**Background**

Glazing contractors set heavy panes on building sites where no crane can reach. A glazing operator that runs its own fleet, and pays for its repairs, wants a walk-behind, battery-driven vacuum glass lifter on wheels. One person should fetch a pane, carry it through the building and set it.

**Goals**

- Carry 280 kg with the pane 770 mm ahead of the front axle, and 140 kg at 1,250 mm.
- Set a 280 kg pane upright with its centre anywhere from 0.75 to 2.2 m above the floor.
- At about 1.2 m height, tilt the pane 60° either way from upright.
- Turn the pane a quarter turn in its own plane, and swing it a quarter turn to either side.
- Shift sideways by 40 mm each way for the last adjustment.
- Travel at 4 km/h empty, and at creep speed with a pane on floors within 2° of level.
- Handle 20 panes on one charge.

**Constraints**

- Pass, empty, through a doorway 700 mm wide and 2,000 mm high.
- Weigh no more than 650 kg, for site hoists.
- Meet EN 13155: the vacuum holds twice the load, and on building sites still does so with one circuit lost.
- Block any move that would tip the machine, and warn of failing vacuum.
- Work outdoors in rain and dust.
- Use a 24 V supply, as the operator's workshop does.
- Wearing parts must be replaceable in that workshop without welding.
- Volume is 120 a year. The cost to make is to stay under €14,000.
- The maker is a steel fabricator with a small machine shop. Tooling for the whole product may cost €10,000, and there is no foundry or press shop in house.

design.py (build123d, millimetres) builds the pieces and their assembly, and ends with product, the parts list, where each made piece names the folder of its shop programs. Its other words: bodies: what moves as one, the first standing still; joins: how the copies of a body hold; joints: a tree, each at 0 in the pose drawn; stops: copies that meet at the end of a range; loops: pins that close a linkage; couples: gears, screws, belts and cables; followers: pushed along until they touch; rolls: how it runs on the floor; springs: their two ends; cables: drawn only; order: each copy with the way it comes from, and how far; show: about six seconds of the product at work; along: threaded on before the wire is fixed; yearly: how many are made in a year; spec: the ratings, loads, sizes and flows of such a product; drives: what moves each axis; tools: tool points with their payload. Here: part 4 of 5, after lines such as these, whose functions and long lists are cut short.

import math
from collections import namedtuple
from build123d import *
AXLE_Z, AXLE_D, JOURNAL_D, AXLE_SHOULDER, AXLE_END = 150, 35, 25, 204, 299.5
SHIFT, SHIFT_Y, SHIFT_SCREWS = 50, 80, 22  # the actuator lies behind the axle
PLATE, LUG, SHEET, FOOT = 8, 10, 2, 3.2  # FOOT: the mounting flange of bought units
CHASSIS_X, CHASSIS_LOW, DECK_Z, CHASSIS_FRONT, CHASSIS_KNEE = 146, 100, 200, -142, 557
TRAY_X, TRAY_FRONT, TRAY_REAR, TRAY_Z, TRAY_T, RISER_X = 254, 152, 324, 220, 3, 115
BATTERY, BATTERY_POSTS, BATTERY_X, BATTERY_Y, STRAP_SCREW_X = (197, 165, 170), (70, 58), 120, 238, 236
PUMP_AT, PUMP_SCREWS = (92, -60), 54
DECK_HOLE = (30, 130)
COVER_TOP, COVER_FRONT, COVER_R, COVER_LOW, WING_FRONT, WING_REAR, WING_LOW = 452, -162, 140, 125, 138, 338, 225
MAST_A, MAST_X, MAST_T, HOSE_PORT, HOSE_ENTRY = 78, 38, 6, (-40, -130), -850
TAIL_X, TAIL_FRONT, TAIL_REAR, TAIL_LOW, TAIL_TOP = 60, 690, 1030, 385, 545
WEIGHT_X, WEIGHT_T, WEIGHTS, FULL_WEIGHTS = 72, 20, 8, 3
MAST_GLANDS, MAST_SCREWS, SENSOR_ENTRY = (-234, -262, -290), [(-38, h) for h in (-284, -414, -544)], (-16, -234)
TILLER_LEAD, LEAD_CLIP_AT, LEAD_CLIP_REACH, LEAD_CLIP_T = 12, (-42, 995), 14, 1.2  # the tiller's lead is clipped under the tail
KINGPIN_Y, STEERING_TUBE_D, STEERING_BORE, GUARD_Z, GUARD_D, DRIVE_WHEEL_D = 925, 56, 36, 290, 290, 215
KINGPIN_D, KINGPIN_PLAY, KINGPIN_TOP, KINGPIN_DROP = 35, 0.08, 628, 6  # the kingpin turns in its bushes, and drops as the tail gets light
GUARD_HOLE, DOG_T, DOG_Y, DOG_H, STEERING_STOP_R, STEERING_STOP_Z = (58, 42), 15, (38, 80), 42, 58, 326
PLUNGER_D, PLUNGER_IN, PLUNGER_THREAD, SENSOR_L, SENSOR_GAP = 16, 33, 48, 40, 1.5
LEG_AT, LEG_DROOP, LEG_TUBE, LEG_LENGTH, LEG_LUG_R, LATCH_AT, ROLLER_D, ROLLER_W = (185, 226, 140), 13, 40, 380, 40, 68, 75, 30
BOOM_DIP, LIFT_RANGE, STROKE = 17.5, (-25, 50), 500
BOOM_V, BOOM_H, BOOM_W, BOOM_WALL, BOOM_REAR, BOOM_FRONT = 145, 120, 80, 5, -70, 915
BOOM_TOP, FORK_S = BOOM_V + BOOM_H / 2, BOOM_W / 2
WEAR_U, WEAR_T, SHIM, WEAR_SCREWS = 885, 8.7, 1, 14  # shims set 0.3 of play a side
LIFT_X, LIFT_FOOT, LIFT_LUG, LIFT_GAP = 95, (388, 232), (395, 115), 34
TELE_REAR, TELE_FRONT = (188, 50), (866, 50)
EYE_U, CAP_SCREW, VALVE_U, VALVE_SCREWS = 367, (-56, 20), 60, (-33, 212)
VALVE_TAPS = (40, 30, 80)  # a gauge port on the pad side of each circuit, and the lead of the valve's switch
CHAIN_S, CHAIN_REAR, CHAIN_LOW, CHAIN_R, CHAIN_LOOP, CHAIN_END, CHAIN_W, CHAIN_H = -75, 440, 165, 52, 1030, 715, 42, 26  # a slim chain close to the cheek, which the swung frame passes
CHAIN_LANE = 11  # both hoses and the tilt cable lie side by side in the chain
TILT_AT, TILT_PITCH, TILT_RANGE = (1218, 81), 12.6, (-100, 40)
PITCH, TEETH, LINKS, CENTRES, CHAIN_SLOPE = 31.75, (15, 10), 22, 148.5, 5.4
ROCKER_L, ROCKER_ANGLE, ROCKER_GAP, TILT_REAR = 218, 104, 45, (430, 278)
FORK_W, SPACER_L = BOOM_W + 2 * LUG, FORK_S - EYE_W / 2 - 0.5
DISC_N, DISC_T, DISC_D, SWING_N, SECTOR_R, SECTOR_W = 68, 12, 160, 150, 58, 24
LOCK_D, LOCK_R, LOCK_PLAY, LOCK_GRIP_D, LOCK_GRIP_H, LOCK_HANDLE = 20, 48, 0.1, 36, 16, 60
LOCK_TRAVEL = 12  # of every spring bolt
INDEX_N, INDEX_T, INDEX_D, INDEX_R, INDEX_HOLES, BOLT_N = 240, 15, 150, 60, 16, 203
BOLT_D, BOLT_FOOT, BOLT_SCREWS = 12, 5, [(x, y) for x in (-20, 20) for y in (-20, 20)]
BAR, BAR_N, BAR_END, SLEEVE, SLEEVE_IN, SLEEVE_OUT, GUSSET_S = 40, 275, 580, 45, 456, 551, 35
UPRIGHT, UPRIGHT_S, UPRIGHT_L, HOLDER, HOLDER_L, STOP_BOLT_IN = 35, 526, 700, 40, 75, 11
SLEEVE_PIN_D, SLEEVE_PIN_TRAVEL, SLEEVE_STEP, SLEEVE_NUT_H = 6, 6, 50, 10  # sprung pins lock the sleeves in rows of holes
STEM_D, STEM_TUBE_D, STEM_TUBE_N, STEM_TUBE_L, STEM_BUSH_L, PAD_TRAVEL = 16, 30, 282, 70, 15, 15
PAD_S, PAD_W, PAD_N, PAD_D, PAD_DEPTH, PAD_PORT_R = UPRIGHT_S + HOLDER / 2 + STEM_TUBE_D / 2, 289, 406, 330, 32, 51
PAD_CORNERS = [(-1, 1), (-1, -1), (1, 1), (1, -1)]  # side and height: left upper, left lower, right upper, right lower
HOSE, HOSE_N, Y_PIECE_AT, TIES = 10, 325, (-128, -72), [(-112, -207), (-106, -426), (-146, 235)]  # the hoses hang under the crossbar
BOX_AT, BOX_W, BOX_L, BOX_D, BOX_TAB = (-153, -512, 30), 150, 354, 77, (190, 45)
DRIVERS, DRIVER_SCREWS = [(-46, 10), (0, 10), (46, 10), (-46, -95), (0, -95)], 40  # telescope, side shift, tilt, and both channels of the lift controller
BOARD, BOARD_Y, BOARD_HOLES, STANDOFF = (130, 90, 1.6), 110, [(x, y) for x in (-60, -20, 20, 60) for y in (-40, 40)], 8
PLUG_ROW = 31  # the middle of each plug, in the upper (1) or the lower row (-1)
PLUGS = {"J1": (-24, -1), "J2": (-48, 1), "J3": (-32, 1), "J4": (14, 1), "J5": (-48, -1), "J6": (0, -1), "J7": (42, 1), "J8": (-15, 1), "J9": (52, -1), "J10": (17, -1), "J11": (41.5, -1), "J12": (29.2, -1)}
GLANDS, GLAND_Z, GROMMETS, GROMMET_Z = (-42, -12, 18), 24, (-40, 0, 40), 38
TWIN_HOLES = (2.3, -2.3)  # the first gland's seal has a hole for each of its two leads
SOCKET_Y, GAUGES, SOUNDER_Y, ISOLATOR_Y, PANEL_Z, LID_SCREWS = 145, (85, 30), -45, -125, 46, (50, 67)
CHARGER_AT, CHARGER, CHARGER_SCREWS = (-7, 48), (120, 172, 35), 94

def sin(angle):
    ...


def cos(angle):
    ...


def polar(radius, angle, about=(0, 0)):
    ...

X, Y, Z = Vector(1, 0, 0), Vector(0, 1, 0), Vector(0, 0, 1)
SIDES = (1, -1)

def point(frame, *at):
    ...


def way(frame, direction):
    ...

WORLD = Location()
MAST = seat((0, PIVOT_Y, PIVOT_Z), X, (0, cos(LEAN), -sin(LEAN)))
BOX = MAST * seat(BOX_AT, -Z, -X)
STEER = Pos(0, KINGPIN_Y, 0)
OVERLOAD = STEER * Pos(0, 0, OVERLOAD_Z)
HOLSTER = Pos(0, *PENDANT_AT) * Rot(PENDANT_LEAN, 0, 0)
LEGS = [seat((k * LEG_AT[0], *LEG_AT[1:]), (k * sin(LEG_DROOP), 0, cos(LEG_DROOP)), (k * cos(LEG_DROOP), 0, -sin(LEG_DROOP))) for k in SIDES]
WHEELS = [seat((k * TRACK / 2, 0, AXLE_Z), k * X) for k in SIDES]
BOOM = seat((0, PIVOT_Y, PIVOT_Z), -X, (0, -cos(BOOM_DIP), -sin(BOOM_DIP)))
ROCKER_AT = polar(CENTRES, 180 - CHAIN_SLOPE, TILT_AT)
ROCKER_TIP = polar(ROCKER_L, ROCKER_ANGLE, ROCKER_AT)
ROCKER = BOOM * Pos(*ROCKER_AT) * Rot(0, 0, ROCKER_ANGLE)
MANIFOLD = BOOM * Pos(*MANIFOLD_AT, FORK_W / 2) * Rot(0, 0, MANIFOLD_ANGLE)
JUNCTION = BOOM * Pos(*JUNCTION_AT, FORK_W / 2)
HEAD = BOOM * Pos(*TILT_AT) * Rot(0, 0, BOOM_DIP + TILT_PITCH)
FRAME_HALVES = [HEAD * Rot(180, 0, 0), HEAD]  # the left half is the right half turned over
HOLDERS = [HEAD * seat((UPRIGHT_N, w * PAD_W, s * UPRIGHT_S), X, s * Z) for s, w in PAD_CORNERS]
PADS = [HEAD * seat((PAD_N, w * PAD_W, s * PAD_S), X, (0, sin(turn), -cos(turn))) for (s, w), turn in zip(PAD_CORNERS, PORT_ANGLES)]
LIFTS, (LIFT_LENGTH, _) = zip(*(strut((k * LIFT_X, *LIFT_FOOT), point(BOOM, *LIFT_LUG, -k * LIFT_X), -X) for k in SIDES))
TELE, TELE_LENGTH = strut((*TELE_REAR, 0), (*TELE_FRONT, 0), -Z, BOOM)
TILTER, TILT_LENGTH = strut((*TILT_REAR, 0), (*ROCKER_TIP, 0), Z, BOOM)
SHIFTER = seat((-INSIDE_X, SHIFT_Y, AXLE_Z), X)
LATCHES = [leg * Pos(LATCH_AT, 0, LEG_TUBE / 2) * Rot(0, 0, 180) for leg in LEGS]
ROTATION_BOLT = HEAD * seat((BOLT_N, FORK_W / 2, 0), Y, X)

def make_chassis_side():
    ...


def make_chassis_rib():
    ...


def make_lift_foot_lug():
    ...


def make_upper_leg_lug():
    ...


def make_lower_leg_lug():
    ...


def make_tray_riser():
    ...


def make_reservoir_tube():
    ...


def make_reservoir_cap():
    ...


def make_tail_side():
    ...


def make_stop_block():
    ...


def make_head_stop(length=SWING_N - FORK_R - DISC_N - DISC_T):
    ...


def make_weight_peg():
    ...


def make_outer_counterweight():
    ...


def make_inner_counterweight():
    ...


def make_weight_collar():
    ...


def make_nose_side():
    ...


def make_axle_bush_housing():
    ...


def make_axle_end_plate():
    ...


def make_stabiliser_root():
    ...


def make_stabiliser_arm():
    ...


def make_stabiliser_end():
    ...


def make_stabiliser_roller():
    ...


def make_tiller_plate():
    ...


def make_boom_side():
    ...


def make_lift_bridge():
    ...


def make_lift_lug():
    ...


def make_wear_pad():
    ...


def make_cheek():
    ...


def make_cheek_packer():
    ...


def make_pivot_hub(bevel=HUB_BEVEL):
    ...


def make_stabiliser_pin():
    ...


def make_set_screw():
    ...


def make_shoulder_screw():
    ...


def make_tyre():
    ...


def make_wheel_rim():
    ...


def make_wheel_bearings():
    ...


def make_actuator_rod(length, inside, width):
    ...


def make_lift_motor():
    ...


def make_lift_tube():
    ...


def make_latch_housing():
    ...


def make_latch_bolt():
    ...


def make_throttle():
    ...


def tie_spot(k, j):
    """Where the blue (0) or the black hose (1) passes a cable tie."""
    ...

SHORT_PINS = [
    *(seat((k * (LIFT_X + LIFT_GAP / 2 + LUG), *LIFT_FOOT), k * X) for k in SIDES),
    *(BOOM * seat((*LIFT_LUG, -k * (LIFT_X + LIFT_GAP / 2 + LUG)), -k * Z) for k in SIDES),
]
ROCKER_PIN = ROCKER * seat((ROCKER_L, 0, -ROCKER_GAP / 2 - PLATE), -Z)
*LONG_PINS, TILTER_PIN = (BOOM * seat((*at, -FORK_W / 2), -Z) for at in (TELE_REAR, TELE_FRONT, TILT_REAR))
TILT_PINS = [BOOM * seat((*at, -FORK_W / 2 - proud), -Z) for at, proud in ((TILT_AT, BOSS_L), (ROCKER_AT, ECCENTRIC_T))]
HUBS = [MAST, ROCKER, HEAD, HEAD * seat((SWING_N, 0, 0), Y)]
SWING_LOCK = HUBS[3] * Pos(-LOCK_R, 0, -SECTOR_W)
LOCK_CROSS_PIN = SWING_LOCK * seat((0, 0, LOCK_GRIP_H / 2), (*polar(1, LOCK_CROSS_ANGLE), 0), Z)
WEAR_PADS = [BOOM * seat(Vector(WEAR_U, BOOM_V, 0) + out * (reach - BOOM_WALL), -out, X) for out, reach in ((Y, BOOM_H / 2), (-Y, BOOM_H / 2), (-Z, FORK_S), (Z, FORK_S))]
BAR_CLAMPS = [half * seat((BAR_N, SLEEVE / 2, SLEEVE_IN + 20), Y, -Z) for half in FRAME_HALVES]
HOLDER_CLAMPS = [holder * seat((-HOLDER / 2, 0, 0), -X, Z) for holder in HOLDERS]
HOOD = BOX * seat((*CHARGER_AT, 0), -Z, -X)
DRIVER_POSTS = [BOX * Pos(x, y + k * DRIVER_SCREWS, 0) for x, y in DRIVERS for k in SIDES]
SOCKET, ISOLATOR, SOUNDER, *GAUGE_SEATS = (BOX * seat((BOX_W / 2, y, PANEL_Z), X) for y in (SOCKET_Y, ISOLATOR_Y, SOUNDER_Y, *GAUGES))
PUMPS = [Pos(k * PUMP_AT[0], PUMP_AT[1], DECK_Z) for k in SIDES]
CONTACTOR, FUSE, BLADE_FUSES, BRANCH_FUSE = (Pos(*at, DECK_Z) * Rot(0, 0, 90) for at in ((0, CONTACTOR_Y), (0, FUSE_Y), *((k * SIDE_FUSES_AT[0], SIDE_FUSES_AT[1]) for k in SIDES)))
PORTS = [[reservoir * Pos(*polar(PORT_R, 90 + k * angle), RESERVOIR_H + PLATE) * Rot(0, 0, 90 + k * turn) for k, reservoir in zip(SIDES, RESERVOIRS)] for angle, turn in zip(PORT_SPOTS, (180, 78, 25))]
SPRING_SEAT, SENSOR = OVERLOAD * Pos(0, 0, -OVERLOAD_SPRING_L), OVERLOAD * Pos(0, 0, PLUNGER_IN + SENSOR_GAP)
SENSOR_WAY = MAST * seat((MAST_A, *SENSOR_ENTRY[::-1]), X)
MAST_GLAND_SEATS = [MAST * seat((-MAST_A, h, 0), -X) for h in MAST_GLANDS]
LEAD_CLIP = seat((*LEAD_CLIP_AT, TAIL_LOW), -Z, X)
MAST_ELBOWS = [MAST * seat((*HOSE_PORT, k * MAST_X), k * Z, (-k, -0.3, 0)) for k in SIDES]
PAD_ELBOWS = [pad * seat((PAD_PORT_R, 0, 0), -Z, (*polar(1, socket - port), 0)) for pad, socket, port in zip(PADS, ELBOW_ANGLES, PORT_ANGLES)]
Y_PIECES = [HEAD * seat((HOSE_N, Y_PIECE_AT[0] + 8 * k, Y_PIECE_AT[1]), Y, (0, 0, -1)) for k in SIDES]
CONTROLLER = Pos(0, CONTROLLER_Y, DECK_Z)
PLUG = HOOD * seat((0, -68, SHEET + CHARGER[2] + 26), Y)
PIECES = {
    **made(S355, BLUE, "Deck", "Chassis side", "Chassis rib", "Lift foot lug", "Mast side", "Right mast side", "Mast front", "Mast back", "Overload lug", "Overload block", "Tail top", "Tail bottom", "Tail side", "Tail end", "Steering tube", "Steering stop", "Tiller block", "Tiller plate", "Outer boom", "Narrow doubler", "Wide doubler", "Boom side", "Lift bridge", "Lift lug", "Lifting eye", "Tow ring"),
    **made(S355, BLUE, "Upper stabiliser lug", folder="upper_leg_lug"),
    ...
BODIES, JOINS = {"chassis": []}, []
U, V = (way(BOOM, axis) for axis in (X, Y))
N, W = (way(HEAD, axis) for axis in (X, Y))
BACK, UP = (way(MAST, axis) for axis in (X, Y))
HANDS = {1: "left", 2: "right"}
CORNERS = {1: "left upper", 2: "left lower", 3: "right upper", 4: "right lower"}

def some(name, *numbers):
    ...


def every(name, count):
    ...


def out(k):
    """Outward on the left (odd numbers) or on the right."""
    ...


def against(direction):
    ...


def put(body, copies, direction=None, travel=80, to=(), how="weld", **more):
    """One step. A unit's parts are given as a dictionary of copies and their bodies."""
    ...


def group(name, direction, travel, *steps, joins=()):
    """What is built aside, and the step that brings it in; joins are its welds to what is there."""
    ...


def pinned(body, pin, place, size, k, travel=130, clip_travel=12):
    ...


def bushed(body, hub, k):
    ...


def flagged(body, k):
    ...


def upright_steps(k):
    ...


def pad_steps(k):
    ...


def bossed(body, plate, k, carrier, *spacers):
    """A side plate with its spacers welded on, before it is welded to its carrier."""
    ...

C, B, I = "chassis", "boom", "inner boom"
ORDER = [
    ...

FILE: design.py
    *group(
        "control box", against(BACK), 40,
        put(C, "Control box-1"),
        *(
            step
            for end, inward, nuts in (("top", against(UP), (1, 3)), ("bottom", UP, (2, 4)))
            for step in group(f"box {end}", -X, 90, put(C, f"Control box {end}-1"), put(C, some("Lid nut", *nuts), inward, 20, [f"Control box {end}-1"], "press"), joins=[(f"Control box {end}-1", "Control box-1")])
        ),
        put(C, every("Board standoff", len(BOARD_HOLES)), X, 20, ["Control box-1"], "press"),
        put(C, every("Driver stud", len(DRIVER_POSTS)), X, 20, ["Control box-1"], "press"),
        put(C, every("Charger stud", 2), -X, 90, ["Control box-1"], "press"),
        put(C, [*every("Actuator driver", 3), "Lift controller-1"], -X, 90),
        put(C, every("Driver nut", len(DRIVER_POSTS)), -X, 90),
        put(C, "Interlock board-1", -X, 90),
        put(C, every("Board screw", len(BOARD_HOLES)), -X, 90),
        put(C, ["Twin cable gland-1", *every("Cable gland", 2)], UP, 30),
        put(C, some("Gland nut", 1, 2, 3), against(UP), 12),
        put(C, ["Pendant socket-1", "Isolator-1", "Sounder-1", *every("Vacuum gauge", 2)], against(BACK), 40),
        put(C, ["Gland nut-4", *every("Isolator nut", 2), *every("Gauge nut", 2)], BACK, 35),
        put(C, every("Grommet", 3), against(UP), 20, ["Control box bottom-1"], "snap"),
        put(C, "Charger hood-1", X, 20),
        put(C, ["Charger-1", "Charger plug-1"], X, 50),  # the plug hangs on its lead
        put(C, every("Charger nut", 2), X, 50),
    ),
    put(C, every("Control box screw", 2), against(BACK), 170),
    *group("control box lid", -X, 40, put(C, "Control box lid-1"), put(C, "Lid gasket-1", X, 30, ["Control box lid-1"], "glue")),
    put(C, some("Lid screw", 1, 3), UP, 20),
    put(C, some("Lid screw", 2, 4), against(UP), 20),
    *group(
        "cover", Z, 330,
        put(C, "Cover-1"),
        put(C, "Cover back-1", Y, 30, ["Cover-1"]),
        *(put(C, f"Nose side-{k}", -Y, 320, ["Cover-1"]) for k in HANDS),
        *(put(C, f"{hand.title()} mudguard-1", out(k), 130, [f"Nose side-{k}"]) for k, hand in HANDS.items()),
        put(C, "Edge grommet-1", -Z, 120, ["Cover back-1"], "clamp"),
    ),
    *(put(C, some("Cover screw", 2 * k - 1, 2 * k), out(k), 25) for k in HANDS),
    # Boom
    *group(
        "boom", V, 200,
        put(B, "Outer boom-1"),
        *(put(B, copy, way(place, -Z), 20, ["Outer boom-1"]) for copy, place in zip(every("Narrow doubler", 2) + every("Wide doubler", 2), WEAR_PADS)),
        *(step for k in HANDS for step in bossed(B, "Boom side", k, "Outer boom-1", "Eye spacer")),
        *(put(B, f"Lift bridge-{k}", out(k), 30, [f"Boom side-{k}"]) for k in HANDS),
        *(put(B, f"Lift lug-{k}", against(V), 40, [f"Lift bridge-{(k + 1) // 2}"]) for k in (1, 2, 3, 4)),
        put(B, "Lifting eye-1", V, 30, ["Outer boom-1"]),
        put(B, every("Wear pad shim", 4), U, 80),
        *(step for k, place in enumerate(WEAR_PADS, 1) for step in group(f"wear pad {k}", U, 80, put(B, f"Wear pad-{k}"), put(B, some("Wear pad insert", 2 * k - 1, 2 * k), way(place, -Z), 10, [f"Wear pad-{k}"], "press"))),
        *(put(B, some("Wear pad screw, thread lock", 2 * k + 1, 2 * k + 2), way(place, -Z), 20) for k, place in enumerate(WEAR_PADS)),
        *group(
            "inner boom", U, 970,
            put(I, "Inner boom-1"),
            put(I, "Inner boom end-1", against(U), 30, ["Inner boom-1"]),
            put(I, "Inner boom bulkhead-1", U, 50, ["Inner boom-1"]),
            *(put(I, f"Cheek packer-{k}", out(k), 30, ["Inner boom-1"]) for k in HANDS),
            *(step for k in HANDS for step in bossed(I, "Cheek", k, f"Cheek packer-{k}", "Rod eye spacer", "Tilt eye spacer")),
            put(I, ["Chain shelf-1", "Tilt pin boss-1"], X, 30, ["Cheek-1"]),
        ),
        put(I, "Slide block-1", against(U), 70),
        *(put(I, every(name, 4), against(U), 70) for name in ("Slide block washer", "Slide block screw, thread lock")),
        put(B, "Boom cap-1", against(U), 40),
        put(B, every("Boom cap screw", 2), V, 20),
        put(None, {"Vacuum valve-1": B, "Valve knob-1": "valve knob"}, V, 30),
        put(B, every("Valve screw", 2), V, 60),
        put(B, some("Valve screw", 3, 4), X, 40),
        put(None, {"Telescope actuator-1": "telescope actuator", "Telescope actuator rod-1": "telescope rod"}, against(V), 120),
        *pinned(B, "Long pin-1", LONG_PINS[0], "Small", 6),
        *pinned(I, "Long pin-2", LONG_PINS[1], "Small", 7),
    ),
    *flagged(B, 1),
    *(put(None, {f"Lift actuator motor-{k}": f"{hand} lift actuator", f"Lift actuator tube-{k}": f"{hand} lift actuator", f"Lift actuator rod-{k}": f"{hand} lift rod"}, Y, 60) for k, hand in HANDS.items()),
    *(step for k, body in enumerate((C, C, B, B), 1) for step in pinned(body, f"Short pin-{k}", SHORT_PINS[k - 1], "Small", k, 70, 8)),
    *(put(C, f"Inner counterweight-{k}", out(k), 220) for k in range(1, 2 * (WEIGHTS - FULL_WEIGHTS) + 1)),
    *(put(C, f"Outer counterweight-{k}", out(k), 100) for k in range(1, 2 * FULL_WEIGHTS + 1)),
    *(put(C, some("Weight collar", 2 * k - 1, 2 * k), out(k), 60) for k in HANDS),
    put(C, every("Collar screw", 4), Z, 20),
    # Tilt drive and head; each sprocket is welded to its hub and plated with it
    *group(
        "tilt drive", U, 320,
        put("rocker", "Rocker hub-1"),
        put("rocker", "Rocker sprocket-1", X, 60, ["Rocker hub-1"]),
        *(put("rocker", f"Rocker plate-{k}", out(k), 40, ["Rocker hub-1"]) for k in HANDS),
        *bushed("rocker", "Rocker hub-1", 1),
        *group(
            "head", U, 120,
            put("head", "Tilt hub-1"),
            put("head", "Tilt sprocket-1", X, 60, ["Tilt hub-1"]),
            *(put("head", f"Tilt lug-{k}", out(k), 40, ["Tilt hub-1"]) for k in HANDS),
            put("head", "Tilt disc-1", N, 30, every("Tilt lug", 2)),
            put("head", every("Swing sector", 2), N, 30, ["Tilt disc-1"]),
            put("head", "Swing hub-1", W, 90, every("Swing sector", 2)),
            put("head", every("Swing stop", 2), W, 50, ["Tilt disc-1"]),
            *bushed("head", "Tilt hub-1", 2),
            *bushed("head", "Swing hub-1", 3),
        ),
        put(I, "Tilt chain-1", in_place="opened"),  # its connecting link is closed on the bench, where both sides are free
    ),
    *(put(I, f"{name}-{k}", out(k), 30) for name in ("Chain eccentric", "Tension washer", "Tension bolt, thread lock") for k in HANDS),
    *(step for k, place in enumerate(TILT_PINS, 1) for step in pinned(I, f"Tilt pin-{k}", place, "Large", k + 2, 140)),
    put(None, {"Tilt actuator-1": "tilt actuator", "Tilt actuator rod-1": "tilt rod"}, V, 80),
    *pinned(I, "Tilt actuator pin-1", TILTER_PIN, "Medium", 1),
    *pinned("rocker", "Rocker pin-1", ROCKER_PIN, "Small", 5, 75),
    put(None, {"Cable chain trough-1": B, "Cable chain-1": I}, X, 80),
    put(B, every("Trough screw", 2), X, 80),
    put(I, every("Cable chain screw", 2), V, 20),
    put(I, ["Hose junction-1", "Hose manifold-1"], -X, 30),
    put(I, every("Hose block screw", 4), -X, 40),
    *group(
        "fork", N, 110,
        put("fork", "Fork front-1"),
        put("fork", "Spindle-1", against(N), 130, ["Fork front-1"]),
        put("fork", "Upper fork plate-1", W, 30, ["Fork front-1"]),
        put("fork", "Lower fork plate-1", against(W), 30, ["Fork front-1"]),
    ),
    *flagged("fork", 2),
    *group("swing lock grip", X, 100, put("swing lock", "Swing lock grip-1"), put("swing lock", "Swing lock spring-1", W, 30)),
    put("swing lock", "Swing lock pin-1", against(W), 100),
    put("swing lock", "Swing lock cross pin-1", way(LOCK_CROSS_PIN, Z), 40, ["Swing lock grip-1", "Swing lock pin-1"], "press"),
    *(put("swing lock", f"Grip screw, thread lock-{k}", out(k), 80) for k in HANDS),  # they stand out as its handles
    put(None, {"Rotation bolt housing-1": "fork", "Rotation bolt-1": "rotation bolt"}, W, 30),
    put("fork", every("Rotation bolt screw, thread lock", len(BOLT_SCREWS)), W, 30),
    # Frame and pads
    *group(
        "frame", N, 130,
        put("frame", "Frame hub-1"),
        put("frame", "Index disc-1", against(N), 40, ["Frame hub-1"]),
        *(put("frame", f"Crossbar half-{k}", out(k), 70, ["Frame hub-1", "Index disc-1"]) for k in HANDS),
        *(put("frame", f"Gusset-{k}", N, 50, ["Index disc-1", f"Crossbar half-{half}"]) for k, half in ((1, 1), (2, 2), (3, 2), (4, 1))),
        put("frame", "Rotation stop-1", against(N), 30, ["Index disc-1"]),
        put("frame", "Spindle bush-1", against(N), 40, ["Frame hub-1"], "press"),
        put("frame", "Spindle bush-2", N, 40, ["Frame hub-1"], "press"),
    ),
    put("fork", "Spindle washer-1", N, 40),
    put("fork", "Castle nut-1", N, 40),
    put("fork", "Castle nut pin-1", X, 45, ["Spindle-1"], "press"),
    *(step for k in HANDS for step in upright_steps(k)),
    *(step for k in CORNERS for step in pad_steps(k)),
    put("frame", every("Hose Y-piece", 2), N, 40),  # they hang in the hoses
]
JOINS += [["Pendant-1", other, "rests"] for other in ("Pendant rest-1", "Pendant holder-1")]

# Joints, measured from the working pose


def joint(kind, name, on, moves, at, axis, limits=None, **more):
    return {"name": name, "type": kind, "on": on, "moves": moves, "at": list(at), "axis": list(axis), **({"range": list(limits)} if limits else {}), **more}


def stop(name, at, first, second):
    return {"joint": name, "at": at, "between": [first, second]}


def lift_stroke(angle):
    lug = Vector(point(BOOM * Rot(0, 0, angle + BOOM_DIP), *LIFT_LUG, 0))
    return (lug - Vector(0, *LIFT_FOOT)).length - LIFT_LENGTH


def tilt_stroke(angle):
    return math.dist(polar(ROCKER_L, ROCKER_ANGLE + angle * TEETH[1] / TEETH[0], ROCKER_AT), TILT_REAR) - TILT_LENGTH


UPRIGHT_TRAVEL = (INDEX_D / 2 - SLEEVE_IN, BAR_END - STOP_BOLT_IN - 5 - SLEEVE_OUT)
HOLDER_TRAVEL = (SLEEVE / 2 + HOLDER_L / 2 - PAD_W, UPRIGHT_L / 2 - STOP_BOLT_IN - 5 - HOLDER_L / 2 - PAD_W)
CARRYING = {"lift": BOOM_DIP, "tilt": -BOOM_DIP - TILT_PITCH}  # boom level, pane upright: the operator sees to it before he swings the head, no catch does

JOINTS = [
    # The kingpin slides only as a load lifts the tail, while its wheel stays on the floor
    joint("turn-slide", "steer", C, "steering", (0, KINGPIN_Y, TAIL_TOP), Z, range={"turn": [-90, 90], "slide": [-KINGPIN_DROP, 0]}, holds_by="hand"),
    joint("slide", "overload plunger", C, "overload plunger", OVERLOAD.position, Z, (-KINGPIN_DROP, 0)),
    joint("hinge", "drive", "steering", "drive wheel", (0, KINGPIN_Y, DRIVE_WHEEL_D / 2), X),
    joint("slide", "side shift", C, "axle", (0, 0, AXLE_Z), X, (-SHIFT, SHIFT)),
    joint("hinge", "lift", C, B, BOOM.position, -X, [angle + BOOM_DIP for angle in LIFT_RANGE]),
    joint("slide", "telescope", B, I, point(BOOM, WEAR_U, BOOM_V, 0), U, (0, STROKE)),
    joint("hinge", "telescope actuator", B, "telescope actuator", TELE.position, -X),
    joint("slide", "telescope rod", "telescope actuator", "telescope rod", TELE.position, U, (0, STROKE)),
    joint("hinge", "tilt", I, "head", HEAD.position, -X, TILT_RANGE),
    joint("hinge", "rocker", I, "rocker", ROCKER.position, -X),
    joint("hinge", "tilt actuator", I, "tilt actuator", TILTER.position, -X),
    joint("slide", "tilt rod", "tilt actuator", "tilt rod", TILTER.position, way(TILTER, Z), [tilt_stroke(angle) for angle in TILT_RANGE[::-1]]),
    joint("hinge", "swing", "head", "fork", HUBS[3].position, W, (-90, 90), after={**CARRYING, "swing lock": LOCK_TRAVEL}, holds_by=["Swing lock pin-1", "Lower fork plate-1"]),
    joint("slide", "swing lock", "head", "swing lock", SWING_LOCK.position, W, (0, LOCK_TRAVEL)),
    joint("hinge", "rotate", "fork", "frame", point(HEAD, BAR_N, 0, 0), N, (-90, 90), after={"rotation bolt": LOCK_TRAVEL}, holds_by=["Rotation bolt-1", "Index disc-1"]),
    joint("slide", "rotation bolt", "fork", "rotation bolt", point(ROTATION_BOLT, 0, 0, INDEX_R - FORK_W / 2), against(N), (0, LOCK_TRAVEL), holds_by=["Rotation bolt-1", "Rotation bolt housing-1"]),
    joint("slide", "vacuum valve", B, "valve knob", point(BOOM, VALVE_U, BOOM_TOP + 30, 0), U, (0, 16), holds_by=["Valve knob-1", "Vacuum valve-1"]),
]
STOPS = [stop("steer.turn", angle, "Steering dog-1", "Steering stop-1") for angle in (-90, 90)]
STOPS += [stop("steer.slide", 0, "Thrust washer-1", "Steering tube-1"), stop("steer.slide", -KINGPIN_DROP, "Tiller block-1", "Steering tube-1")]
STOPS += [stop("swing", 90, "Upper fork plate-1", "Swing stop-2"), stop("swing", -90, "Upper fork plate-1", "Swing stop-1")]
STOPS += [stop("swing lock", at, "Swing lock grip-1", sector) for at, sector in zip((0, LOCK_TRAVEL), every("Swing sector", 2))]
STOPS += [stop("rotate", angle, "Rotation stop-1", "Fork front-1") for angle in (-90, 90)]
LOOPS = [{"between": pair, "at": list(point(BOOM, *at, 0)), "axis": [1, 0, 0]} for pair, at in ((["tilt rod", "rocker"], ROCKER_TIP), (["telescope rod", I], TELE_FRONT))]
SPRINGS = [{"copy": "Swing lock spring-1", "from": ["swing lock", list(point(SWING_LOCK, 0, 0, LOCK_GRIP_H))], "to": ["head", list(point(SWING_LOCK, 0, 0, 2 * SECTOR_W))]}]
SPRINGS += [{"copy": "Overload spring-1", "from": ["overload plunger", list(SPRING_SEAT.position)], "to": [C, list(OVERLOAD.position)]}]


def pin_joint(body, place, k):
    return joint("slide", f"{body} pin", body, f"{body} pin", place.position, way(place, Z), (0, SLEEVE_PIN_TRAVEL), holds_by=[f"Sleeve pin-{k}", f"Sleeve pin housing, thread lock-{k}"])


for k, hand in HANDS.items():
    side, leg, lift = SIDES[k - 1], LEGS[k - 1], LIFTS[k - 1]
    JOINTS += [
        joint("hinge", f"{hand} wheel", "axle", f"{hand} wheel", WHEELS[k - 1].position, X),
        joint("hinge", f"{hand} lift actuator", C, f"{hand} lift actuator", lift.position, -X),
        joint("slide", f"{hand} lift rod", f"{hand} lift actuator", f"{hand} lift rod", lift.position, way(lift, Z), map(lift_stroke, LIFT_RANGE)),
        joint("hinge", f"{hand} stabiliser", C, f"{hand} stabiliser", leg.position, way(leg, side * Z), (0, 90), after={f"{hand} latch": LOCK_TRAVEL}, holds_by=[f"Latch bolt-{k}", f"Upper stabiliser lug-{k}"]),
        joint("slide", f"{hand} latch", f"{hand} stabiliser", f"{hand} latch", point(LATCHES[k - 1], 0, 0, 8), way(leg, X), (0, LOCK_TRAVEL), holds_by=[f"Latch bolt-{k}", f"Latch housing-{k}"]),
        joint("hinge", f"{hand} roller", f"{hand} stabiliser", f"{hand} roller", point(leg, LEG_LENGTH, 0, 0), way(leg, X)),
        joint("slide", f"{hand} upright", "frame", f"{hand} upright", point(FRAME_HALVES[k - 1], BAR_N, 0, UPRIGHT_S), side * X, UPRIGHT_TRAVEL, after={f"{hand} upright pin": SLEEVE_PIN_TRAVEL}, holds_by=[f"Sleeve pin-{k}", f"Crossbar half-{k}"]),
        pin_joint(f"{hand} upright", BAR_CLAMPS[k - 1], k),
    ]
    STOPS += [stop(f"{hand} stabiliser", 0, f"Stabiliser root-{k}", f"Stabiliser stop-{k}")]
    STOPS += [stop(f"{hand} upright", at, f"Crossbar sleeve-{k}", other) for at, other in zip(UPRIGHT_TRAVEL, ("Index disc-1", f"Crossbar stop bolt-{k}"))]
    LOOPS += [{"between": [f"{hand} lift rod", B], "at": list(point(BOOM, *LIFT_LUG, -side * LIFT_X)), "axis": [1, 0, 0]}]
for k, corner in CORNERS.items():
    post, pad = (k + 1) // 2, PADS[k - 1]
    JOINTS += [
        joint("slide", f"{corner} holder", f"{HANDS[post]} upright", f"{corner} holder", HOLDERS[k - 1].position, Vector(W) * PAD_CORNERS[k - 1][1], HOLDER_TRAVEL, after={f"{corner} holder pin": SLEEVE_PIN_TRAVEL}, holds_by=[f"Sleeve pin-{k + 2}", f"Upright-{post}"]),
        pin_joint(f"{corner} holder", HOLDER_CLAMPS[k - 1], k + 2),
        joint("slide", f"{corner} pad", f"{corner} holder", f"{corner} pad", pad.position, N, (-PAD_TRAVEL, 0)),
    ]
    STOPS += [stop(f"{corner} holder", at, f"Holder sleeve-{k}", other) for at, other in zip(HOLDER_TRAVEL, (f"Crossbar sleeve-{post}", f"Upright stop bolt-{k}"))]
    STOPS += [stop(f"{corner} pad", at, other, f"Stem tube-{k}") for at, other in ((-PAD_TRAVEL, f"Pad stem-{k}"), (0, f"Stem washer-{k}"))]
    SPRINGS += [{"copy": f"Pad spring-{k}", "from": [f"{corner} holder", list(point(pad, 0, 0, STEM_TUBE_N + STEM_TUBE_L - PAD_N))], "to": [f"{corner} pad", list(pad.position)]}]


# Hoses and cables


def on(body, frame, *spots):
    """Way points of a body: (x, y, z) in a frame, with a direction as fourth item where it is set."""
    return [(body, Vector(point(frame, *spot[:3])), Vector(way(frame, spot[3])) if spot[3:] else None) for spot in spots]


def cable(d, finish, *legs):
    points, through = [spot for leg in legs for spot in leg], []
    for k, (body, at, direction) in enumerate(points):
        if direction is None:
            direction = (at - points[k - 1][1]).normalized() + (points[k + 1][1] - at).normalized()
        through.append([body, [round(v, 1) for v in at], [round(v, 3) for v in direction.normalized()]])
    return {"d": d, "finish": finish, "through": through}


def backward(leg):
    return [(body, at, direction if direction is None else -direction) for body, at, direction in leg[::-1]]


def between_batteries(x, z):
    return on(C, WORLD, (x, TRAY_FRONT + 14, z, Y), (x, WING_REAR + 8, z, Y))


def grommet_way(k, x, z):
    return on(C, BOX, *((GROMMETS[k] + x, y - BOX_L / 2, GROMMET_Z + z, Y) for y in (-14, 8)))


def gland_way(k, z=0):
    return on(C, BOX, *((GLANDS[k], y + BOX_L / 2, GLAND_Z + z, -Y) for y in (26, -10)))


def driver_end(k, x, y=-27, direction=-Z):
    """A driver's power terminals, or at y = 28 its inputs."""
    return on(C, BOX, (DRIVERS[k][0] + x, DRIVERS[k][1] + y, SHEET + (28 if y > 0 else 30), direction))


def driver_side(k, x):
    return driver_end(k, x, -32, (0, 1, -0.5))


def driver_link(a, b, x, y, finish):
    """A loop from one driver's terminal to the next one's."""
    top = [(p + q) / 2 + offset for p, q, offset in zip(DRIVERS[a], DRIVERS[b], (x, y))]
    return cable(5, finish, backward(driver_end(a, x, y)), on(C, BOX, (*top, 56)), driver_end(b, x, y))


def board_end(plug, shift=0):
    x, row = PLUGS[plug]
    return on(C, BOX, (x + shift, BOARD_Y + row * PLUG_ROW, STANDOFF + BOARD[2] + 2, -Z))


def mast_gland_way(k):
    return on(C, MAST_GLAND_SEATS[k], (0, 0, 25, -Z), (0, 0, -8, -Z))


def valve_line(k, s):
    """From a tap of the valve, tied along the black hose at s to its side, to the mast's right front corner."""
    return (
        on(B, BOOM, (VALVE_TAPS[k], BOOM_TOP + 18, 34, Z), ((VALVE_TAPS[k] + VALVE_U) / 2 - 12 * (k < 2), BOOM_TOP - 22, 65 + s), (5, 80, 80 + s))
        + on(C, MAST, (120, 10, -80 - s), (135, -85, -72 - s), (60, -156, -62 - s), (-70, -186 - s, -54 - s / 2))
    )


def cable_chain_way(s):
    top = CHAIN_LOW + 2 * CHAIN_R
    fixed = on(B, BOOM, (CHAIN_REAR - 5, CHAIN_LOW, CHAIN_S + s, X), (CHAIN_REAR + 25, CHAIN_LOW, CHAIN_S + s, X))
    loop = [(*polar(CHAIN_R, angle, (CHAIN_LOOP, CHAIN_LOW + CHAIN_R)), CHAIN_S + s, (-sin(angle), cos(angle), 0)) for angle in range(-90, 91, 45)]
    return fixed + on(I, BOOM, *loop, (CHAIN_END - 5, top, CHAIN_S + s, -X))


def coil(leg, radius, pitch):
    """Way points of a spiral lead that winds round a smooth line through the given ones."""
    line = Spline(*(at for _, at, _ in leg))
    count, out_way, points = 4 * round(line.length / pitch), X, []
    for k in range(count + 1):
        along = line % (k / count)
        out_way = (out_way - along * out_way.dot(along)).normalized()
        spoke = out_way.rotate(Axis((0, 0, 0), along), 90 * k)
        points.append((leg[0][0] if 3 * k < count else leg[-1][0], line @ (k / count) + spoke * radius, along.cross(spoke) * radius + along * pitch / math.tau))
    return points


def vacuum_hoses(k, finish):
    """One circuit, from its pump to its Y-piece: k is 1 on the left, -1 on the right."""
    j, pump_x, rise = SIDES.index(k), k * PUMP_AT[0], 105 + 28 * k  # under the elbows the hoses pass each other at an angle
    loop = (
        on(C, MAST, (-100, -148, 66)) + on(B, BOOM, (205, -42, -125), (160, 35, -195), (88, 112, -125))
        if k > 0 else on(C, MAST, (60, -150, -62), (135, -85, -72), (120, 10, -80)) + on(B, BOOM, (5, 80, 80))
    )
    return [
        cable(HOSE, finish, on(C, PUMPS[j], (0, 22, 104, Z)), on(C, WORLD, (pump_x - 4 * k, -24, 362)), on(C, PORTS[0][j], (17, 0, 37, -X))),
        cable(
            HOSE, finish, on(C, PORTS[1][j], (24, 0, 53, X)), on(C, WORLD, (k * 11, 122, 378), (k * 8, 178, 328), (k * 8, 260, 316, Y), (k * 8, WING_REAR + 8, 316, Y)),
            on(C, MAST, (-MAST_A - 20, HOSE_ENTRY - 2, k * 8, X), (-10, HOSE_ENTRY + 80, k * 10, Y), (HOSE_PORT[0] + 30 + 22 * k, HOSE_PORT[1] - 190, k * 14, Y), (*polar(36, rise - 180, HOSE_PORT), -k * 8, (*polar(1, rise), 0))), on(C, MAST_ELBOWS[j], (0, 0, -10, Z)),
        ),
        cable(HOSE, finish, on(C, MAST_ELBOWS[j], (24, 0, 19, X)), loop, on(B, BOOM, (VALVE_U, BOOM_TOP - 4, -k * 65, Y))),
        cable(
            HOSE, finish, on(B, BOOM, (VALVE_SCREWS[1] + 18, BOOM_TOP + 26, -k * 17, X), (325, 218, -64 - 14 * k)), cable_chain_way(-CHAIN_LANE * (k > 0)),
            on(I, BOOM, (620, 244 - 4 * k, -78 - 6 * k), (500 - 8 * k, 223, -56 - 8 * k), (405 - 7 * k, 221, 10), (388 - 7 * k, 228 + 6 * k, 84), (436, 256 + 12 * k, 100)), on(I, JUNCTION, (-48, 14 * k, 11, X)),
        ),
        cable(HOSE, finish, on(I, JUNCTION, (48, 14 * k, 11, X)), on(I, BOOM, (840, 262 + 12 * k, 62)), on(I, MANIFOLD, (-44, 14 * k, 11, X))),
        cable(
            HOSE, finish, on(I, MANIFOLD, (66, 14 * k, 11, X)), on(I, BOOM, (1086 + 12 * k, 88 + 6 * k, 79), (1084 + 12 * k, -80, 70), (1140 + 6 * k, -172 + 10 * k, 74)),  # slack for tilt, swing and rotation
            on("frame", HEAD, (20, -166 + 6 * k, 82), (225 + 8 * k, -128 + 6 * k, 50)), on("frame", Y_PIECES[j], (-24, 8, 0, X)),
        ),
    ]


def pad_hose(j, pad, finish, *spots):
    """From a Y-piece, by points across and up the frame, to a pad."""
    start = (24, 0, 0, X) if pad < 3 else (-24, -8, 0, -X)
    return cable(HOSE, finish, on("frame", Y_PIECES[j], start), on("frame", HEAD, *spots), on(f"{CORNERS[pad]} pad", PAD_ELBOWS[pad - 1], (16, 0, 19, -X)))


BLUE_HOSE, BLACK_HOSE, LEAD, RED_LEAD, GREY_LEAD = "#1f8fe0 plastic", "black plastic", "black rubber", "red plastic", "grey plastic"
POST_X, POST_Y, POST_Z = BATTERY_X - BATTERY_POSTS[0], BATTERY_Y - BATTERY_POSTS[1], TRAY_Z + TRAY_T + BATTERY[2] + 9
ISOLATOR_BACK = [on(C, ISOLATOR, (-10, y, -22, (1, 0, 0.4))) for y in (-5, 4)]
CABLES = [
    # Vacuum: the blue circuit holds the left upper and right lower pads, the black one the other diagonal
    *vacuum_hoses(1, BLUE_HOSE),
    *vacuum_hoses(-1, BLACK_HOSE),
    pad_hose(0, 1, BLUE_HOSE, *(tie_spot(k, 0) for k in (0, 1)), (284, -78, -562), (300, 25, -650), (345, 160, -676), (380, 250, -644)),
    pad_hose(1, 2, BLACK_HOSE, *(tie_spot(k, 1) for k in (0, 1)), (284, -120, -562), (330, -190, -628), (378, -290, -622)),
    pad_hose(0, 4, BLUE_HOSE, tie_spot(2, 0), (305, -120, 396), (284, -120, 490), (285, -152, 556), (345, -195, 596)),
    pad_hose(1, 3, BLACK_HOSE, tie_spot(2, 1), (335, -138, 343), (335, -88, 392), (335, 24, 414), (342, 142, 450), (365, 245, 498), (385, 312, 535)),
    # Cable ties round both hoses
    *(cable(3, BLACK_HOSE, on("frame", HEAD * Pos(tie_spot(k, 0.5)[:3]), *((*polar(HOSE + 1.5, angle), 0, (-sin(angle), cos(angle), 0)) for angle in range(0, 361, 90)))) for k in range(len(TIES))),
    # Gauge tubes from the pad side of the valve, down through the mast, and the gauges' contacts
    *(
        cable(
            4, BLACK_HOSE, valve_line(j, 7 * k), on(C, MAST, (-122 - 4 * j, MAST_GLANDS[j + 1] + 14, -22)), mast_gland_way(j + 1),
            on(C, MAST, (-46 - 8 * j, MAST_GLANDS[j + 1] - 26, k * 3, -Y), (-46 - 8 * j, HOSE_ENTRY + 40, k * 3, -Y), (-MAST_A - 4, HOSE_ENTRY + 9, k * 3, -X), (-160, HOSE_ENTRY + 60, k * 3 - 4)),
            grommet_way(2, -7, -k * 3), on(C, BOX, (31, -120, 46 - k * 3), (30, GAUGES[j] - 45, 52 - k * 3)), on(C, GAUGE_SEATS[j], (0, 0, -12, Z)),
        )
        for j, k in enumerate(SIDES)
    ),
    *(cable(3, GREY_LEAD, on(C, GAUGE_SEATS[j], (0, 4, -12, (0, 1, -1))), on(C, BOX, (42 - 4 * k, 122, 50)), board_end("J7", -4 * k)) for j, k in enumerate(SIDES)),
    cable(4, GREY_LEAD, on(C, SOUNDER, (0, 0, -26, -Z)), on(C, BOX, (28, -12, 62), (42, 52, 58)), board_end("J9")),  # two cores
    cable(4, LEAD, valve_line(2, 12), on(C, MAST, (-112, -222, -52), (-138, -262, -16)), gland_way(0, TWIN_HOLES[0]), on(C, BOX, (-49, 140, 41), (-33, 134, 53), (-14, 142, 43)), board_end("J8")),
    # Battery link, fuse, isolator, contactor and traction controller
    cable(8, LEAD, on(C, WORLD, (2 * BATTERY_X - POST_X - 5, POST_Y + 6, POST_Z, (-1, 1, 0)), (110, POST_Y + 30, POST_Z, -X), (-110, POST_Y + 30, POST_Z, -X), (POST_X - 2 * BATTERY_X + 5, POST_Y + 6, POST_Z, (-1, -1, 0)))),
    cable(8, RED_LEAD, on(C, WORLD, (POST_X, POST_Y - 8, POST_Z, -Y), (40, 126, 372), (20, 102, 300)), on(C, FUSE, (0, -12, 38, -Z))),
    cable(8, RED_LEAD, on(C, FUSE, (0, 12, 38, Z)), on(C, WORLD, (-8, 122, 280)), between_batteries(-5, 292), grommet_way(2, 5, -4), ISOLATOR_BACK[0]),
    cable(8, RED_LEAD, on(C, CONTACTOR, (0, -12, 82, Z)), on(C, WORLD, (9, 82, 312), (6, 130, 297)), between_batteries(5, 292), grommet_way(2, 5, 5), ISOLATOR_BACK[1]),
    cable(8, RED_LEAD, on(C, CONTACTOR, (0, 12, 82, Z)), on(C, WORLD, (-11, 20, 312, -Y)), on(C, CONTROLLER, (-10, 45, 52, -Z))),
    cable(8, LEAD, on(C, WORLD, (-POST_X, POST_Y - 8, POST_Z, -Y), (-32, 120, 368), (-28, 40, 335)), on(C, CONTROLLER, (-30, 45, 52, -Z))),
    # Drive unit: motor, brake and encoder; its loop over the guard disc follows the steering
    cable(
        16, LEAD, on(C, CONTROLLER, (20, 45, 52, (0, 1, 1))), on(C, WORLD, (32, 50, 290, Y), (24, 118, 264)), between_batteries(11, 256), on(C, WORLD, (30, 450, 232), (54, 560, 230), (52, 700, 280), (62, 795, 316)),
        on("steering", STEER, (GUARD_HOLE[0] + 100, -10, 346, Y), (GUARD_HOLE[0] + 50, GUARD_HOLE[1], GUARD_Z + 64, -X)), on("steering", STEER, (*GUARD_HOLE, GUARD_Z + 14, -Z), (*GUARD_HOLE, DRIVE_WHEEL_D / 2 + 112, -Z)),
    ),
    # Tiller: its lead hangs in a long loop behind the tail, which follows the steering to both stops, and lies still from the clip on
    cable(
        TILLER_LEAD, LEAD, on("steering", WORLD, (0, 1160, 1051, (0, -1, -0.4)), (0, 1108, 976), (0, 1056, 780), (0, 1012, 650, (0, -0.2, -1)), (0, 1016, 602, (-0.1, 0.6, -1))),
        on(C, WORLD, (-42, 1076, 540), (-58, 1132, 450), (-54, 1146, 366), (-46, 1088, 330)), on(C, LEAD_CLIP, *((0, y, TILLER_LEAD / 2 + LEAD_CLIP_T, Y) for y in (-8, 30))),
        on(C, WORLD, (-46, 840, 376, -Y), (-52, 700, 300), (-48, 560, 240), (-30, 450, 240)), backward(between_batteries(-14, 247)),
        on(C, WORLD, (-30, 92, 234), (-48, 20, 238), (-36, -24, 276), (-22, -66, 292, (0.3, -1, 0))), on(C, CONTROLLER, (-12, -42, 52, -Z)),
    ),
    cable(4, GREY_LEAD, on(C, CONTROLLER, (12, -42, 52, Z)), on(C, WORLD, (30, -80, 290), (46, 0, 312), (30, 100, 292)), between_batteries(12, 270), grommet_way(0, 6.5, 6.5), on(C, BOX, (-24, -100, 62), (10, 10, 66), (28, 62, 50)), board_end("J11")),
    # Switched and fused supply of the lift controller and the three drivers
    cable(6, RED_LEAD, on(C, CONTROLLER, (-10, 51, 47, (-0.5, 1, 0.2))), on(C, WORLD, (-40, 12, 272), (-82, 14, 278)), on(C, BRANCH_FUSE, (0, 12, 38, -Z))),
    cable(6, RED_LEAD, on(C, BRANCH_FUSE, (0, -12, 38, Z)), on(C, WORLD, (-58, 25, 262), (-32, 62, 262), (-26, 112, 265)), between_batteries(-12, 266), grommet_way(1, 6, 6), driver_side(4, 4)),
    cable(6, LEAD, on(C, CONTROLLER, (-30, 51, 47, Y)), on(C, WORLD, (-32, 55, 250), (-26, 112, 257)), between_batteries(-12, 258), grommet_way(1, 6, -0.5), driver_side(4, 13)),
    *(driver_link(a, b, x, y, finish) for a, b in ((3, 0), (0, 1), (1, 2)) for x, y, finish in ((4, -24, RED_LEAD), (13, -30, LEAD))),
    # The board's two feeds, each fused where it leaves the heavy leads: from behind the isolator, and straight from the battery
    cable(6, RED_LEAD, on(C, CONTACTOR, (0, -17, 76, (-0.4, -1, 0))), on(C, WORLD, (42, 32, 272), (68, 14, 262)), on(C, BLADE_FUSES, (-7, 12, 34, -Z))),
    cable(6, RED_LEAD, on(C, FUSE, (0, -17, 32, (-1, -0.8, 0.5))), on(C, WORLD, (30, 78, 246), (42, 40, 256), (68, 27, 256)), on(C, BLADE_FUSES, (7, 12, 34, -Z))),
    *(
        cable(
            4, RED_LEAD, on(C, BLADE_FUSES, (-k * 7, -12, 34, Z)), on(C, WORLD, (84, 20 - k * 6, 290), (36, 44, 326 + k * 3), (20 + k * 4, 120, 312)), between_batteries(k * 15, 302),
            grommet_way(2, -2, -k * 8.5), on(C, BOX, (24, -110, 60 - k * 3), (-12 - k * 5, 20, 66), (-22 - k * 5, 64, 46)), board_end("J1", -k * 5),
        )
        for k in SIDES
    ),
    cable(4, LEAD, backward(driver_end(1, 13, -24)), on(C, BOX, (4, 15, 52), (-18, 60, 44)), board_end("J1")),
    # Pumps with their vacuum switches, contactor coil and overload switch
    *(
        cable(6, LEAD, on(C, PUMPS[j], (0, -46, 34, -Y)), on(C, WORLD, (k * 72, -132, 262), (k * 52, -100, 300), (k * 44, 20, 340), (k * 30, 100, 322)), between_batteries(k * 15, 278), grommet_way(0, -6, k * 4), on(C, BOX, (-58, -120, 44 + 4 * k), (-58, -10, 50 + 4 * k), (PLUGS[plug][0] - 12, 58, 44)), board_end(plug, -5))
        for j, (k, plug) in enumerate(zip(SIDES, ("J5", "J6")))
    ),
    *(
        cable(4, GREY_LEAD, on(C, PORTS[2][j], (0, 0, 54, Z)), on(C, WORLD, (k * 80, 125, 428), (k * 30, 165, 415), (k * 16, 205, 360), (k * 17, 290, 308), (k * 17, WING_REAR + 8, 308, Y)), grommet_way(0, 0, k * 9), on(C, BOX, (-48, -120, 52 + 5 * k), (-46, 0, 58 + 3 * k), (PLUGS[plug][0], 62, 46)), board_end(plug, 5))
        for j, (k, plug) in enumerate(zip(SIDES, ("J5", "J6")))
    ),
    cable(4, GREY_LEAD, on(C, CONTACTOR, (18, 0, 50, X)), on(C, WORLD, (0, 105, 258)), between_batteries(0, 266), grommet_way(0, 0, 0), on(C, BOX, (-30, -100, 56), (-34, 0, 60), (-43, 105, 48)), board_end("J2", 4)),
    cable(
        4, GREY_LEAD, on(C, SENSOR, (0, 0, SENSOR_L, Z)), on(C, WORLD, (19, 941, 828), (7, 952, 838), (-11, 945, 835)), on(C, SENSOR_WAY, (0, 0, 6, -Z), (0, 0, -10, -Z)), backward(mast_gland_way(0)),
        on(C, MAST, (-122, -256, 10)), gland_way(0, TWIN_HOLES[1]), on(C, BOX, (-46, 112, 31), (-29, 119, 45), (-34, 142, 43)), board_end("J3"),
    ),
    # Actuators, each with its motor and Hall encoder in one cable
    cable(5, LEAD, on(C, SHIFTER, (46, 0, 140, Z)), on(C, WORLD, (*DECK_HOLE, DECK_Z - PLATE - 4, Z), (*DECK_HOLE, DECK_Z + 8, Z), (12, 136, 240)), between_batteries(0, 247), grommet_way(0, 7, 0), on(C, BOX, (-24, -90, 46)), driver_side(1, -10)),
    *(
        cable(7, LEAD, on(f"{HANDS[j + 1]} lift actuator", LIFTS[j], (70, k * 35, 52, k * Y)), on(C, WORLD, (k * 34, 470, 262), (k * 10, 495, 270)), grommet_way(1, -5, k * 5), driver_side(4, -16 - 8 * k))
        for j, k in enumerate(SIDES)
    ),
    cable(7, LEAD, on("telescope actuator", TELE, (72, 0, -18, -Z), (72, -36, -52), (92, -72, -50)), on(C, MAST, (-70, -190, -78), (-130, -235, -84), (-190, -228, -58), (-186, -205, -16), (-152, -240, 2)), gland_way(1), on(C, BOX, (-30, 100, 52), (-54, 20, 60)), driver_end(0, -10, -27, (0, -1, -1.5))),
    cable(
        7, LEAD, on("tilt actuator", TILTER, (52, 0, 276, Z), (62, -30, 325)), on(I, BOOM, (720, 335, -98), (630, 305, -128), (595, 268, -112), (630, 250, -74)), backward(cable_chain_way(CHAIN_LANE)),
        on(B, BOOM, (375, 166, -68, -X), (300, 140, -64), (190, 95, -60), (95, 20, -60)), on(C, MAST, (-10, -120, 62), (-20, -205, 56), (-105, -225, 52), (-160, -205, 32), (-176, -250, 10)), gland_way(2), on(C, BOX, (26, 100, 52), (38, 20, 62)), driver_end(2, -10, -27, (0, -1, -1.5)),
    ),
    cable(3, GREY_LEAD, backward(driver_end(0, 12, 28)), on(C, BOX, (-10, 54, 40), (12, 72, 38)), board_end("J10")),
    cable(3, GREY_LEAD, backward(driver_end(4, 14, 28)), on(C, BOX, (20, -44, 42), (23, 10, 36), (26, 64, 36)), board_end("J12")),
    # Pendant: the spiral lead of 18 cores, and its wires to the stop loop, the buttons' feeds, the lamps and the drivers' inputs
    cable(
        6.5, LEAD, on("steering", HOLSTER, (0, 0, -28, -Z), (22, 2, -50)), on("steering", WORLD, (40, 1195, 1075)),
        coil(on("steering", WORLD, (42, 1125, 985), (48, 1030, 800)) + on(C, WORLD, (80, 880, 640), (125, 700, 580), (152, 520, 590), (140, 410, 612), (70, 385, 670), (0, 440, 790)), 10, 16), on(C, SOCKET, (0, 0, 44, -Z)),
    ),
    *(cable(3, GREY_LEAD, on(C, SOCKET, (0, y, -12, -Z)), on(C, BOX, (PLUGS[plug][0] + 10, 143, 46 + 3 * y)), board_end(plug, -4)) for plug, y in (("J2", 3), ("J4", -3))),
    *(cable(3, GREY_LEAD, on(C, SOCKET, (4, 0, -12, -Z)), on(C, BOX, (40, 116, 48 + 3 * k), (x + 6, y + 64, 48 + 2 * (k > 2))), driver_end(k, 0, 28)) for k, (x, y) in enumerate(DRIVERS) if k != 3),
    # Charger
    cable(6, "white plastic", on(C, PLUG, (0, 0, 122, Z)), on(C, HOOD, (-20, 82, 60), (-44, 66, SHEET + CHARGER[2], (-0.3, -1, -1.2)))),
    cable(4, RED_LEAD, on(C, HOOD, (18, -CHARGER[1] / 2, 20, -Y), (14, -200, 20), (-4, -268, -10)), grommet_way(1, 6, -7), on(C, BOX, (18, -110, 48), (12, 0, 56), (-12, 62, 50)), board_end("J1", 6)),
    cable(4, LEAD, on(C, HOOD, (23, -CHARGER[1] / 2, 20, -Y), (19, -200, 20), (1, -268, -10)), grommet_way(1, 1, -9), driver_side(4, 17)),
]

product = {
    "name": "Vacuum glazing robot kg",
    "yearly": 120,
    "pieces": PIECES,
    "bodies": BODIES,
    "joins": JOINS,
    "joints": JOINTS,
    "stops": STOPS,
    "loops": LOOPS,
    "couples": [{"follows": "rocker", "drive": "tilt", "between": ["Rocker sprocket-1", "Tilt sprocket-1"], "belt": "Tilt chain-1"}],
    "followers": [{"joint": "overload plunger", "between": ["Overload plunger-1", "Kingpin-1"], "toward": -1}],
    "springs": SPRINGS,
    "rolls": {"along": [0, -1, 0], "wheels": [["left wheel", "Front tyre-1"], ["right wheel", "Front tyre-2"], ["drive", "Drive wheel-1"]], "driven_by": "drive"},
    "drives": [
        {"joint": "drive", "by": ["Drive motor-1", "Drive wheel-1"], "rated": 50, "peak": 125, "speed": 600, "brake": True},
        {"joint": "side shift", "by": ["Shift actuator-1", "Shift actuator rod-1"], "rated": 2500, "peak": 2500, "speed": 5, "brake": True},
        # Two actuators of 12 kN, kept in step by their controller, the left one named for both. With the boom level their lever is 0.41 m,
        # the pins take 5%, and the load asks 5,570 N m; at the top they give 6,060 and it asks 5,310. The figures are those of the level boom
        {"joint": "lift", "by": ["Lift actuator tube-1", "Lift actuator rod-1"], "rated": 9200, "peak": 9200, "speed": 1, "brake": True},
        # Weight and the pads' friction ask 6,200 N at the steepest
        {"joint": "telescope", "by": ["Telescope actuator-1", "Telescope actuator rod-1"], "rated": 7000, "peak": 7000, "speed": 7.4, "brake": True},
        # 15 kN on the rocker, geared up 15 to 10: 1,640 N m or more wherever the pane is upright and asks 1,300; 1,370 at the range's end, where it asks 1,220
        {"joint": "tilt", "by": ["Tilt actuator-1", "Tilt actuator rod-1"], "rated": 1540, "peak": 1540, "speed": 2.4, "brake": True},
    ],
    # The rated load holds to 770 ahead of the axle; beyond, the overload switch allows less, down to 140 kg at 1,250
    # With the boom level and in it opens at 317 kg, and the machine would tip at 404; the margin is 1.25 or more for any load that the
    # lift can raise. Then the alarm sounds and only the moves that shorten the reach are left: drawing in, and once the boom is fully in,
    # raising it if it stands over -4 degrees, lowering it if under. That closes the switch again, and gives the other drives back.
    # Only the rear wheel brakes, so a pane travels at creep speed, on floors within 2 degrees of level, and best with the boom 20 degrees
    # off level: on such a slope the rated pane then leaves 90 kg or more on that wheel (75 with the boom level), which holds at a friction of 0.33.
    # Backing up such a slope with the boom level asks 0.62, too much for a wet floor.
    # Sprung pins lock the frame's sleeves, so a heavy pane can be rotated with the uprights and holders at any of their holes.
    "tools": [{"on": "Frame hub-1", "at": list(point(HEAD, PAD_N + PAD_DEPTH, 0, 0)), "payload_kg": 280}],
    # Supply: two 12 V 44 Ah batteries in series, an 80 A fuse and the isolator.
    # Rail 1, 24 V 15 A, from the battery through a blade fuse: the charger, and the alarm's second feed at J1.
    # Rail 2, 24 V 15 A, behind the isolator and a blade fuse: the interlock board, on which each pump, the controls and the alarm have a
    #   fuse of their own. J5 and J6 carry a pump (2 A) and its vacuum switch each, J7 the gauges' contacts, J8 the valve's switch,
    #   J9 the sounder, J3 the overload switch, J4 the pendant's buttons and lamps, J10 the telescope's inner end switch,
    #   J12 the lift controller's relay, which changes over at -4 degrees, where the reach is longest,
    #   J11 the traction controller's enable and creep inputs, J2 the stop button in series with the contactor's coil.
    # Rail 3, 24 V 80 A, behind the contactor, so that the stop button cuts every drive and leaves the vacuum running:
    #   traction controller 70 A: drive motor, brake and encoder by the 16 mm cable, throttle and belly button by the tiller's lead;
    #   behind a 40 A fuse, the lift controller (2 x 13 A) and three drivers of 15 A: telescope (with its brake), side shift and tilt.
    #   Each actuator's cable also carries its Hall encoder and end switches; the inputs come from the pendant's socket.
    # Red leads are plus and black ones the return; the board and the charger return through the drivers' minus.
    # Vacuum: the pumps keep -0.77 bar; at -0.73 on the pad side the alarm sounds and raising and extension stop. An upright pane hangs by
    #   friction (0.5, on dry glass). Sealing half way along their lips, at 310 mm, four pads hold 11.6 kN, 4.2 times the rated load;
    #   one circuit alone holds 5.8 kN, 2.1 times, and 2.0 times at the alarm. On wet glass, where each circuit must hold twice
    #   the load (EN 13155, building sites), 140 kg is the limit.
    "cables": CABLES,
    "order": ORDER,
    "show": [
        {"move": {"roll": 400}, "seconds": 1},
        {"move": {"vacuum valve": 16, "tilt": -12.6}, "seconds": 0.6},
        {"move": {"lift": 45, "tilt": -57.6}, "seconds": 1.4},
        {"move": {"telescope": 400}, "seconds": 1},
        {"move": {"rotation bolt": LOCK_TRAVEL, "swing lock": LOCK_TRAVEL}, "seconds": 0.2},
        {"move": {"rotate": 90, "side shift": 50}, "seconds": 1.2},
        {"move": {"swing": 45, "steer.turn": 40}, "seconds": 0.8},
        {"move": {"rotation bolt": 0, "swing lock": 0}, "seconds": 0.2},
    ],
    "spec": {
        "grams": 563000,
        "volts": 24,
        "use": "outdoor",
        "flows": [{"of": "air", "bar": 0.9, "in": list(point(pad, PAD_PORT_R, 0, 18)), "out": list(point(elbow, 14, 0, 19)), "bore": 5} for pad, elbow in zip(PADS, PAD_ELBOWS)],
    },
}


if __name__ == "__main__":
    chassis_side, rib, foot_lug, upper_lug, lower_lug = make_chassis_side(), make_chassis_rib(), make_lift_foot_lug(), make_upper_leg_lug(), make_lower_leg_lug()
    riser, reservoir, reservoir_cap, tail_side = make_tray_riser(), make_reservoir_tube(), make_reservoir_cap(), make_tail_side()
    hub, stop_block, head_stop, peg, collar, set_screw = make_pivot_hub(), make_stop_block(), make_head_stop(), make_weight_peg(), make_weight_collar(), make_set_screw()
    inner_weight, outer_weight, nose_side = make_inner_counterweight(), make_outer_counterweight(), make_nose_side()

    axle_housing, end_plate, tyre, rim, bearings = make_axle_bush_housing(), make_axle_end_plate(), make_tyre(), make_wheel_rim(), make_wheel_bearings()
    solid_root, leg, leg_end, roller, shoulder_screw, leg_pin = make_stabiliser_root(), make_stabiliser_arm(), make_stabiliser_end(), make_stabiliser_roller(), make_shoulder_screw(), make_stabiliser_pin()
    housing, latch, tiller_plate, throttle = make_latch_housing(), make_latch_bolt(), make_tiller_plate(), make_throttle()
    boom_side, bridge, lift_lug, wear_pad, cheek, packer = make_boom_side(), make_lift_bridge(), make_lift_lug(), make_wear_pad(), make_cheek(), make_cheek_packer()
    lift_motor, lift_tube, lift_rod = make_lift_motor(), make_lift_tube(), make_actuator_rod(LIFT_LENGTH, 175, LIFT_GAP - 1)
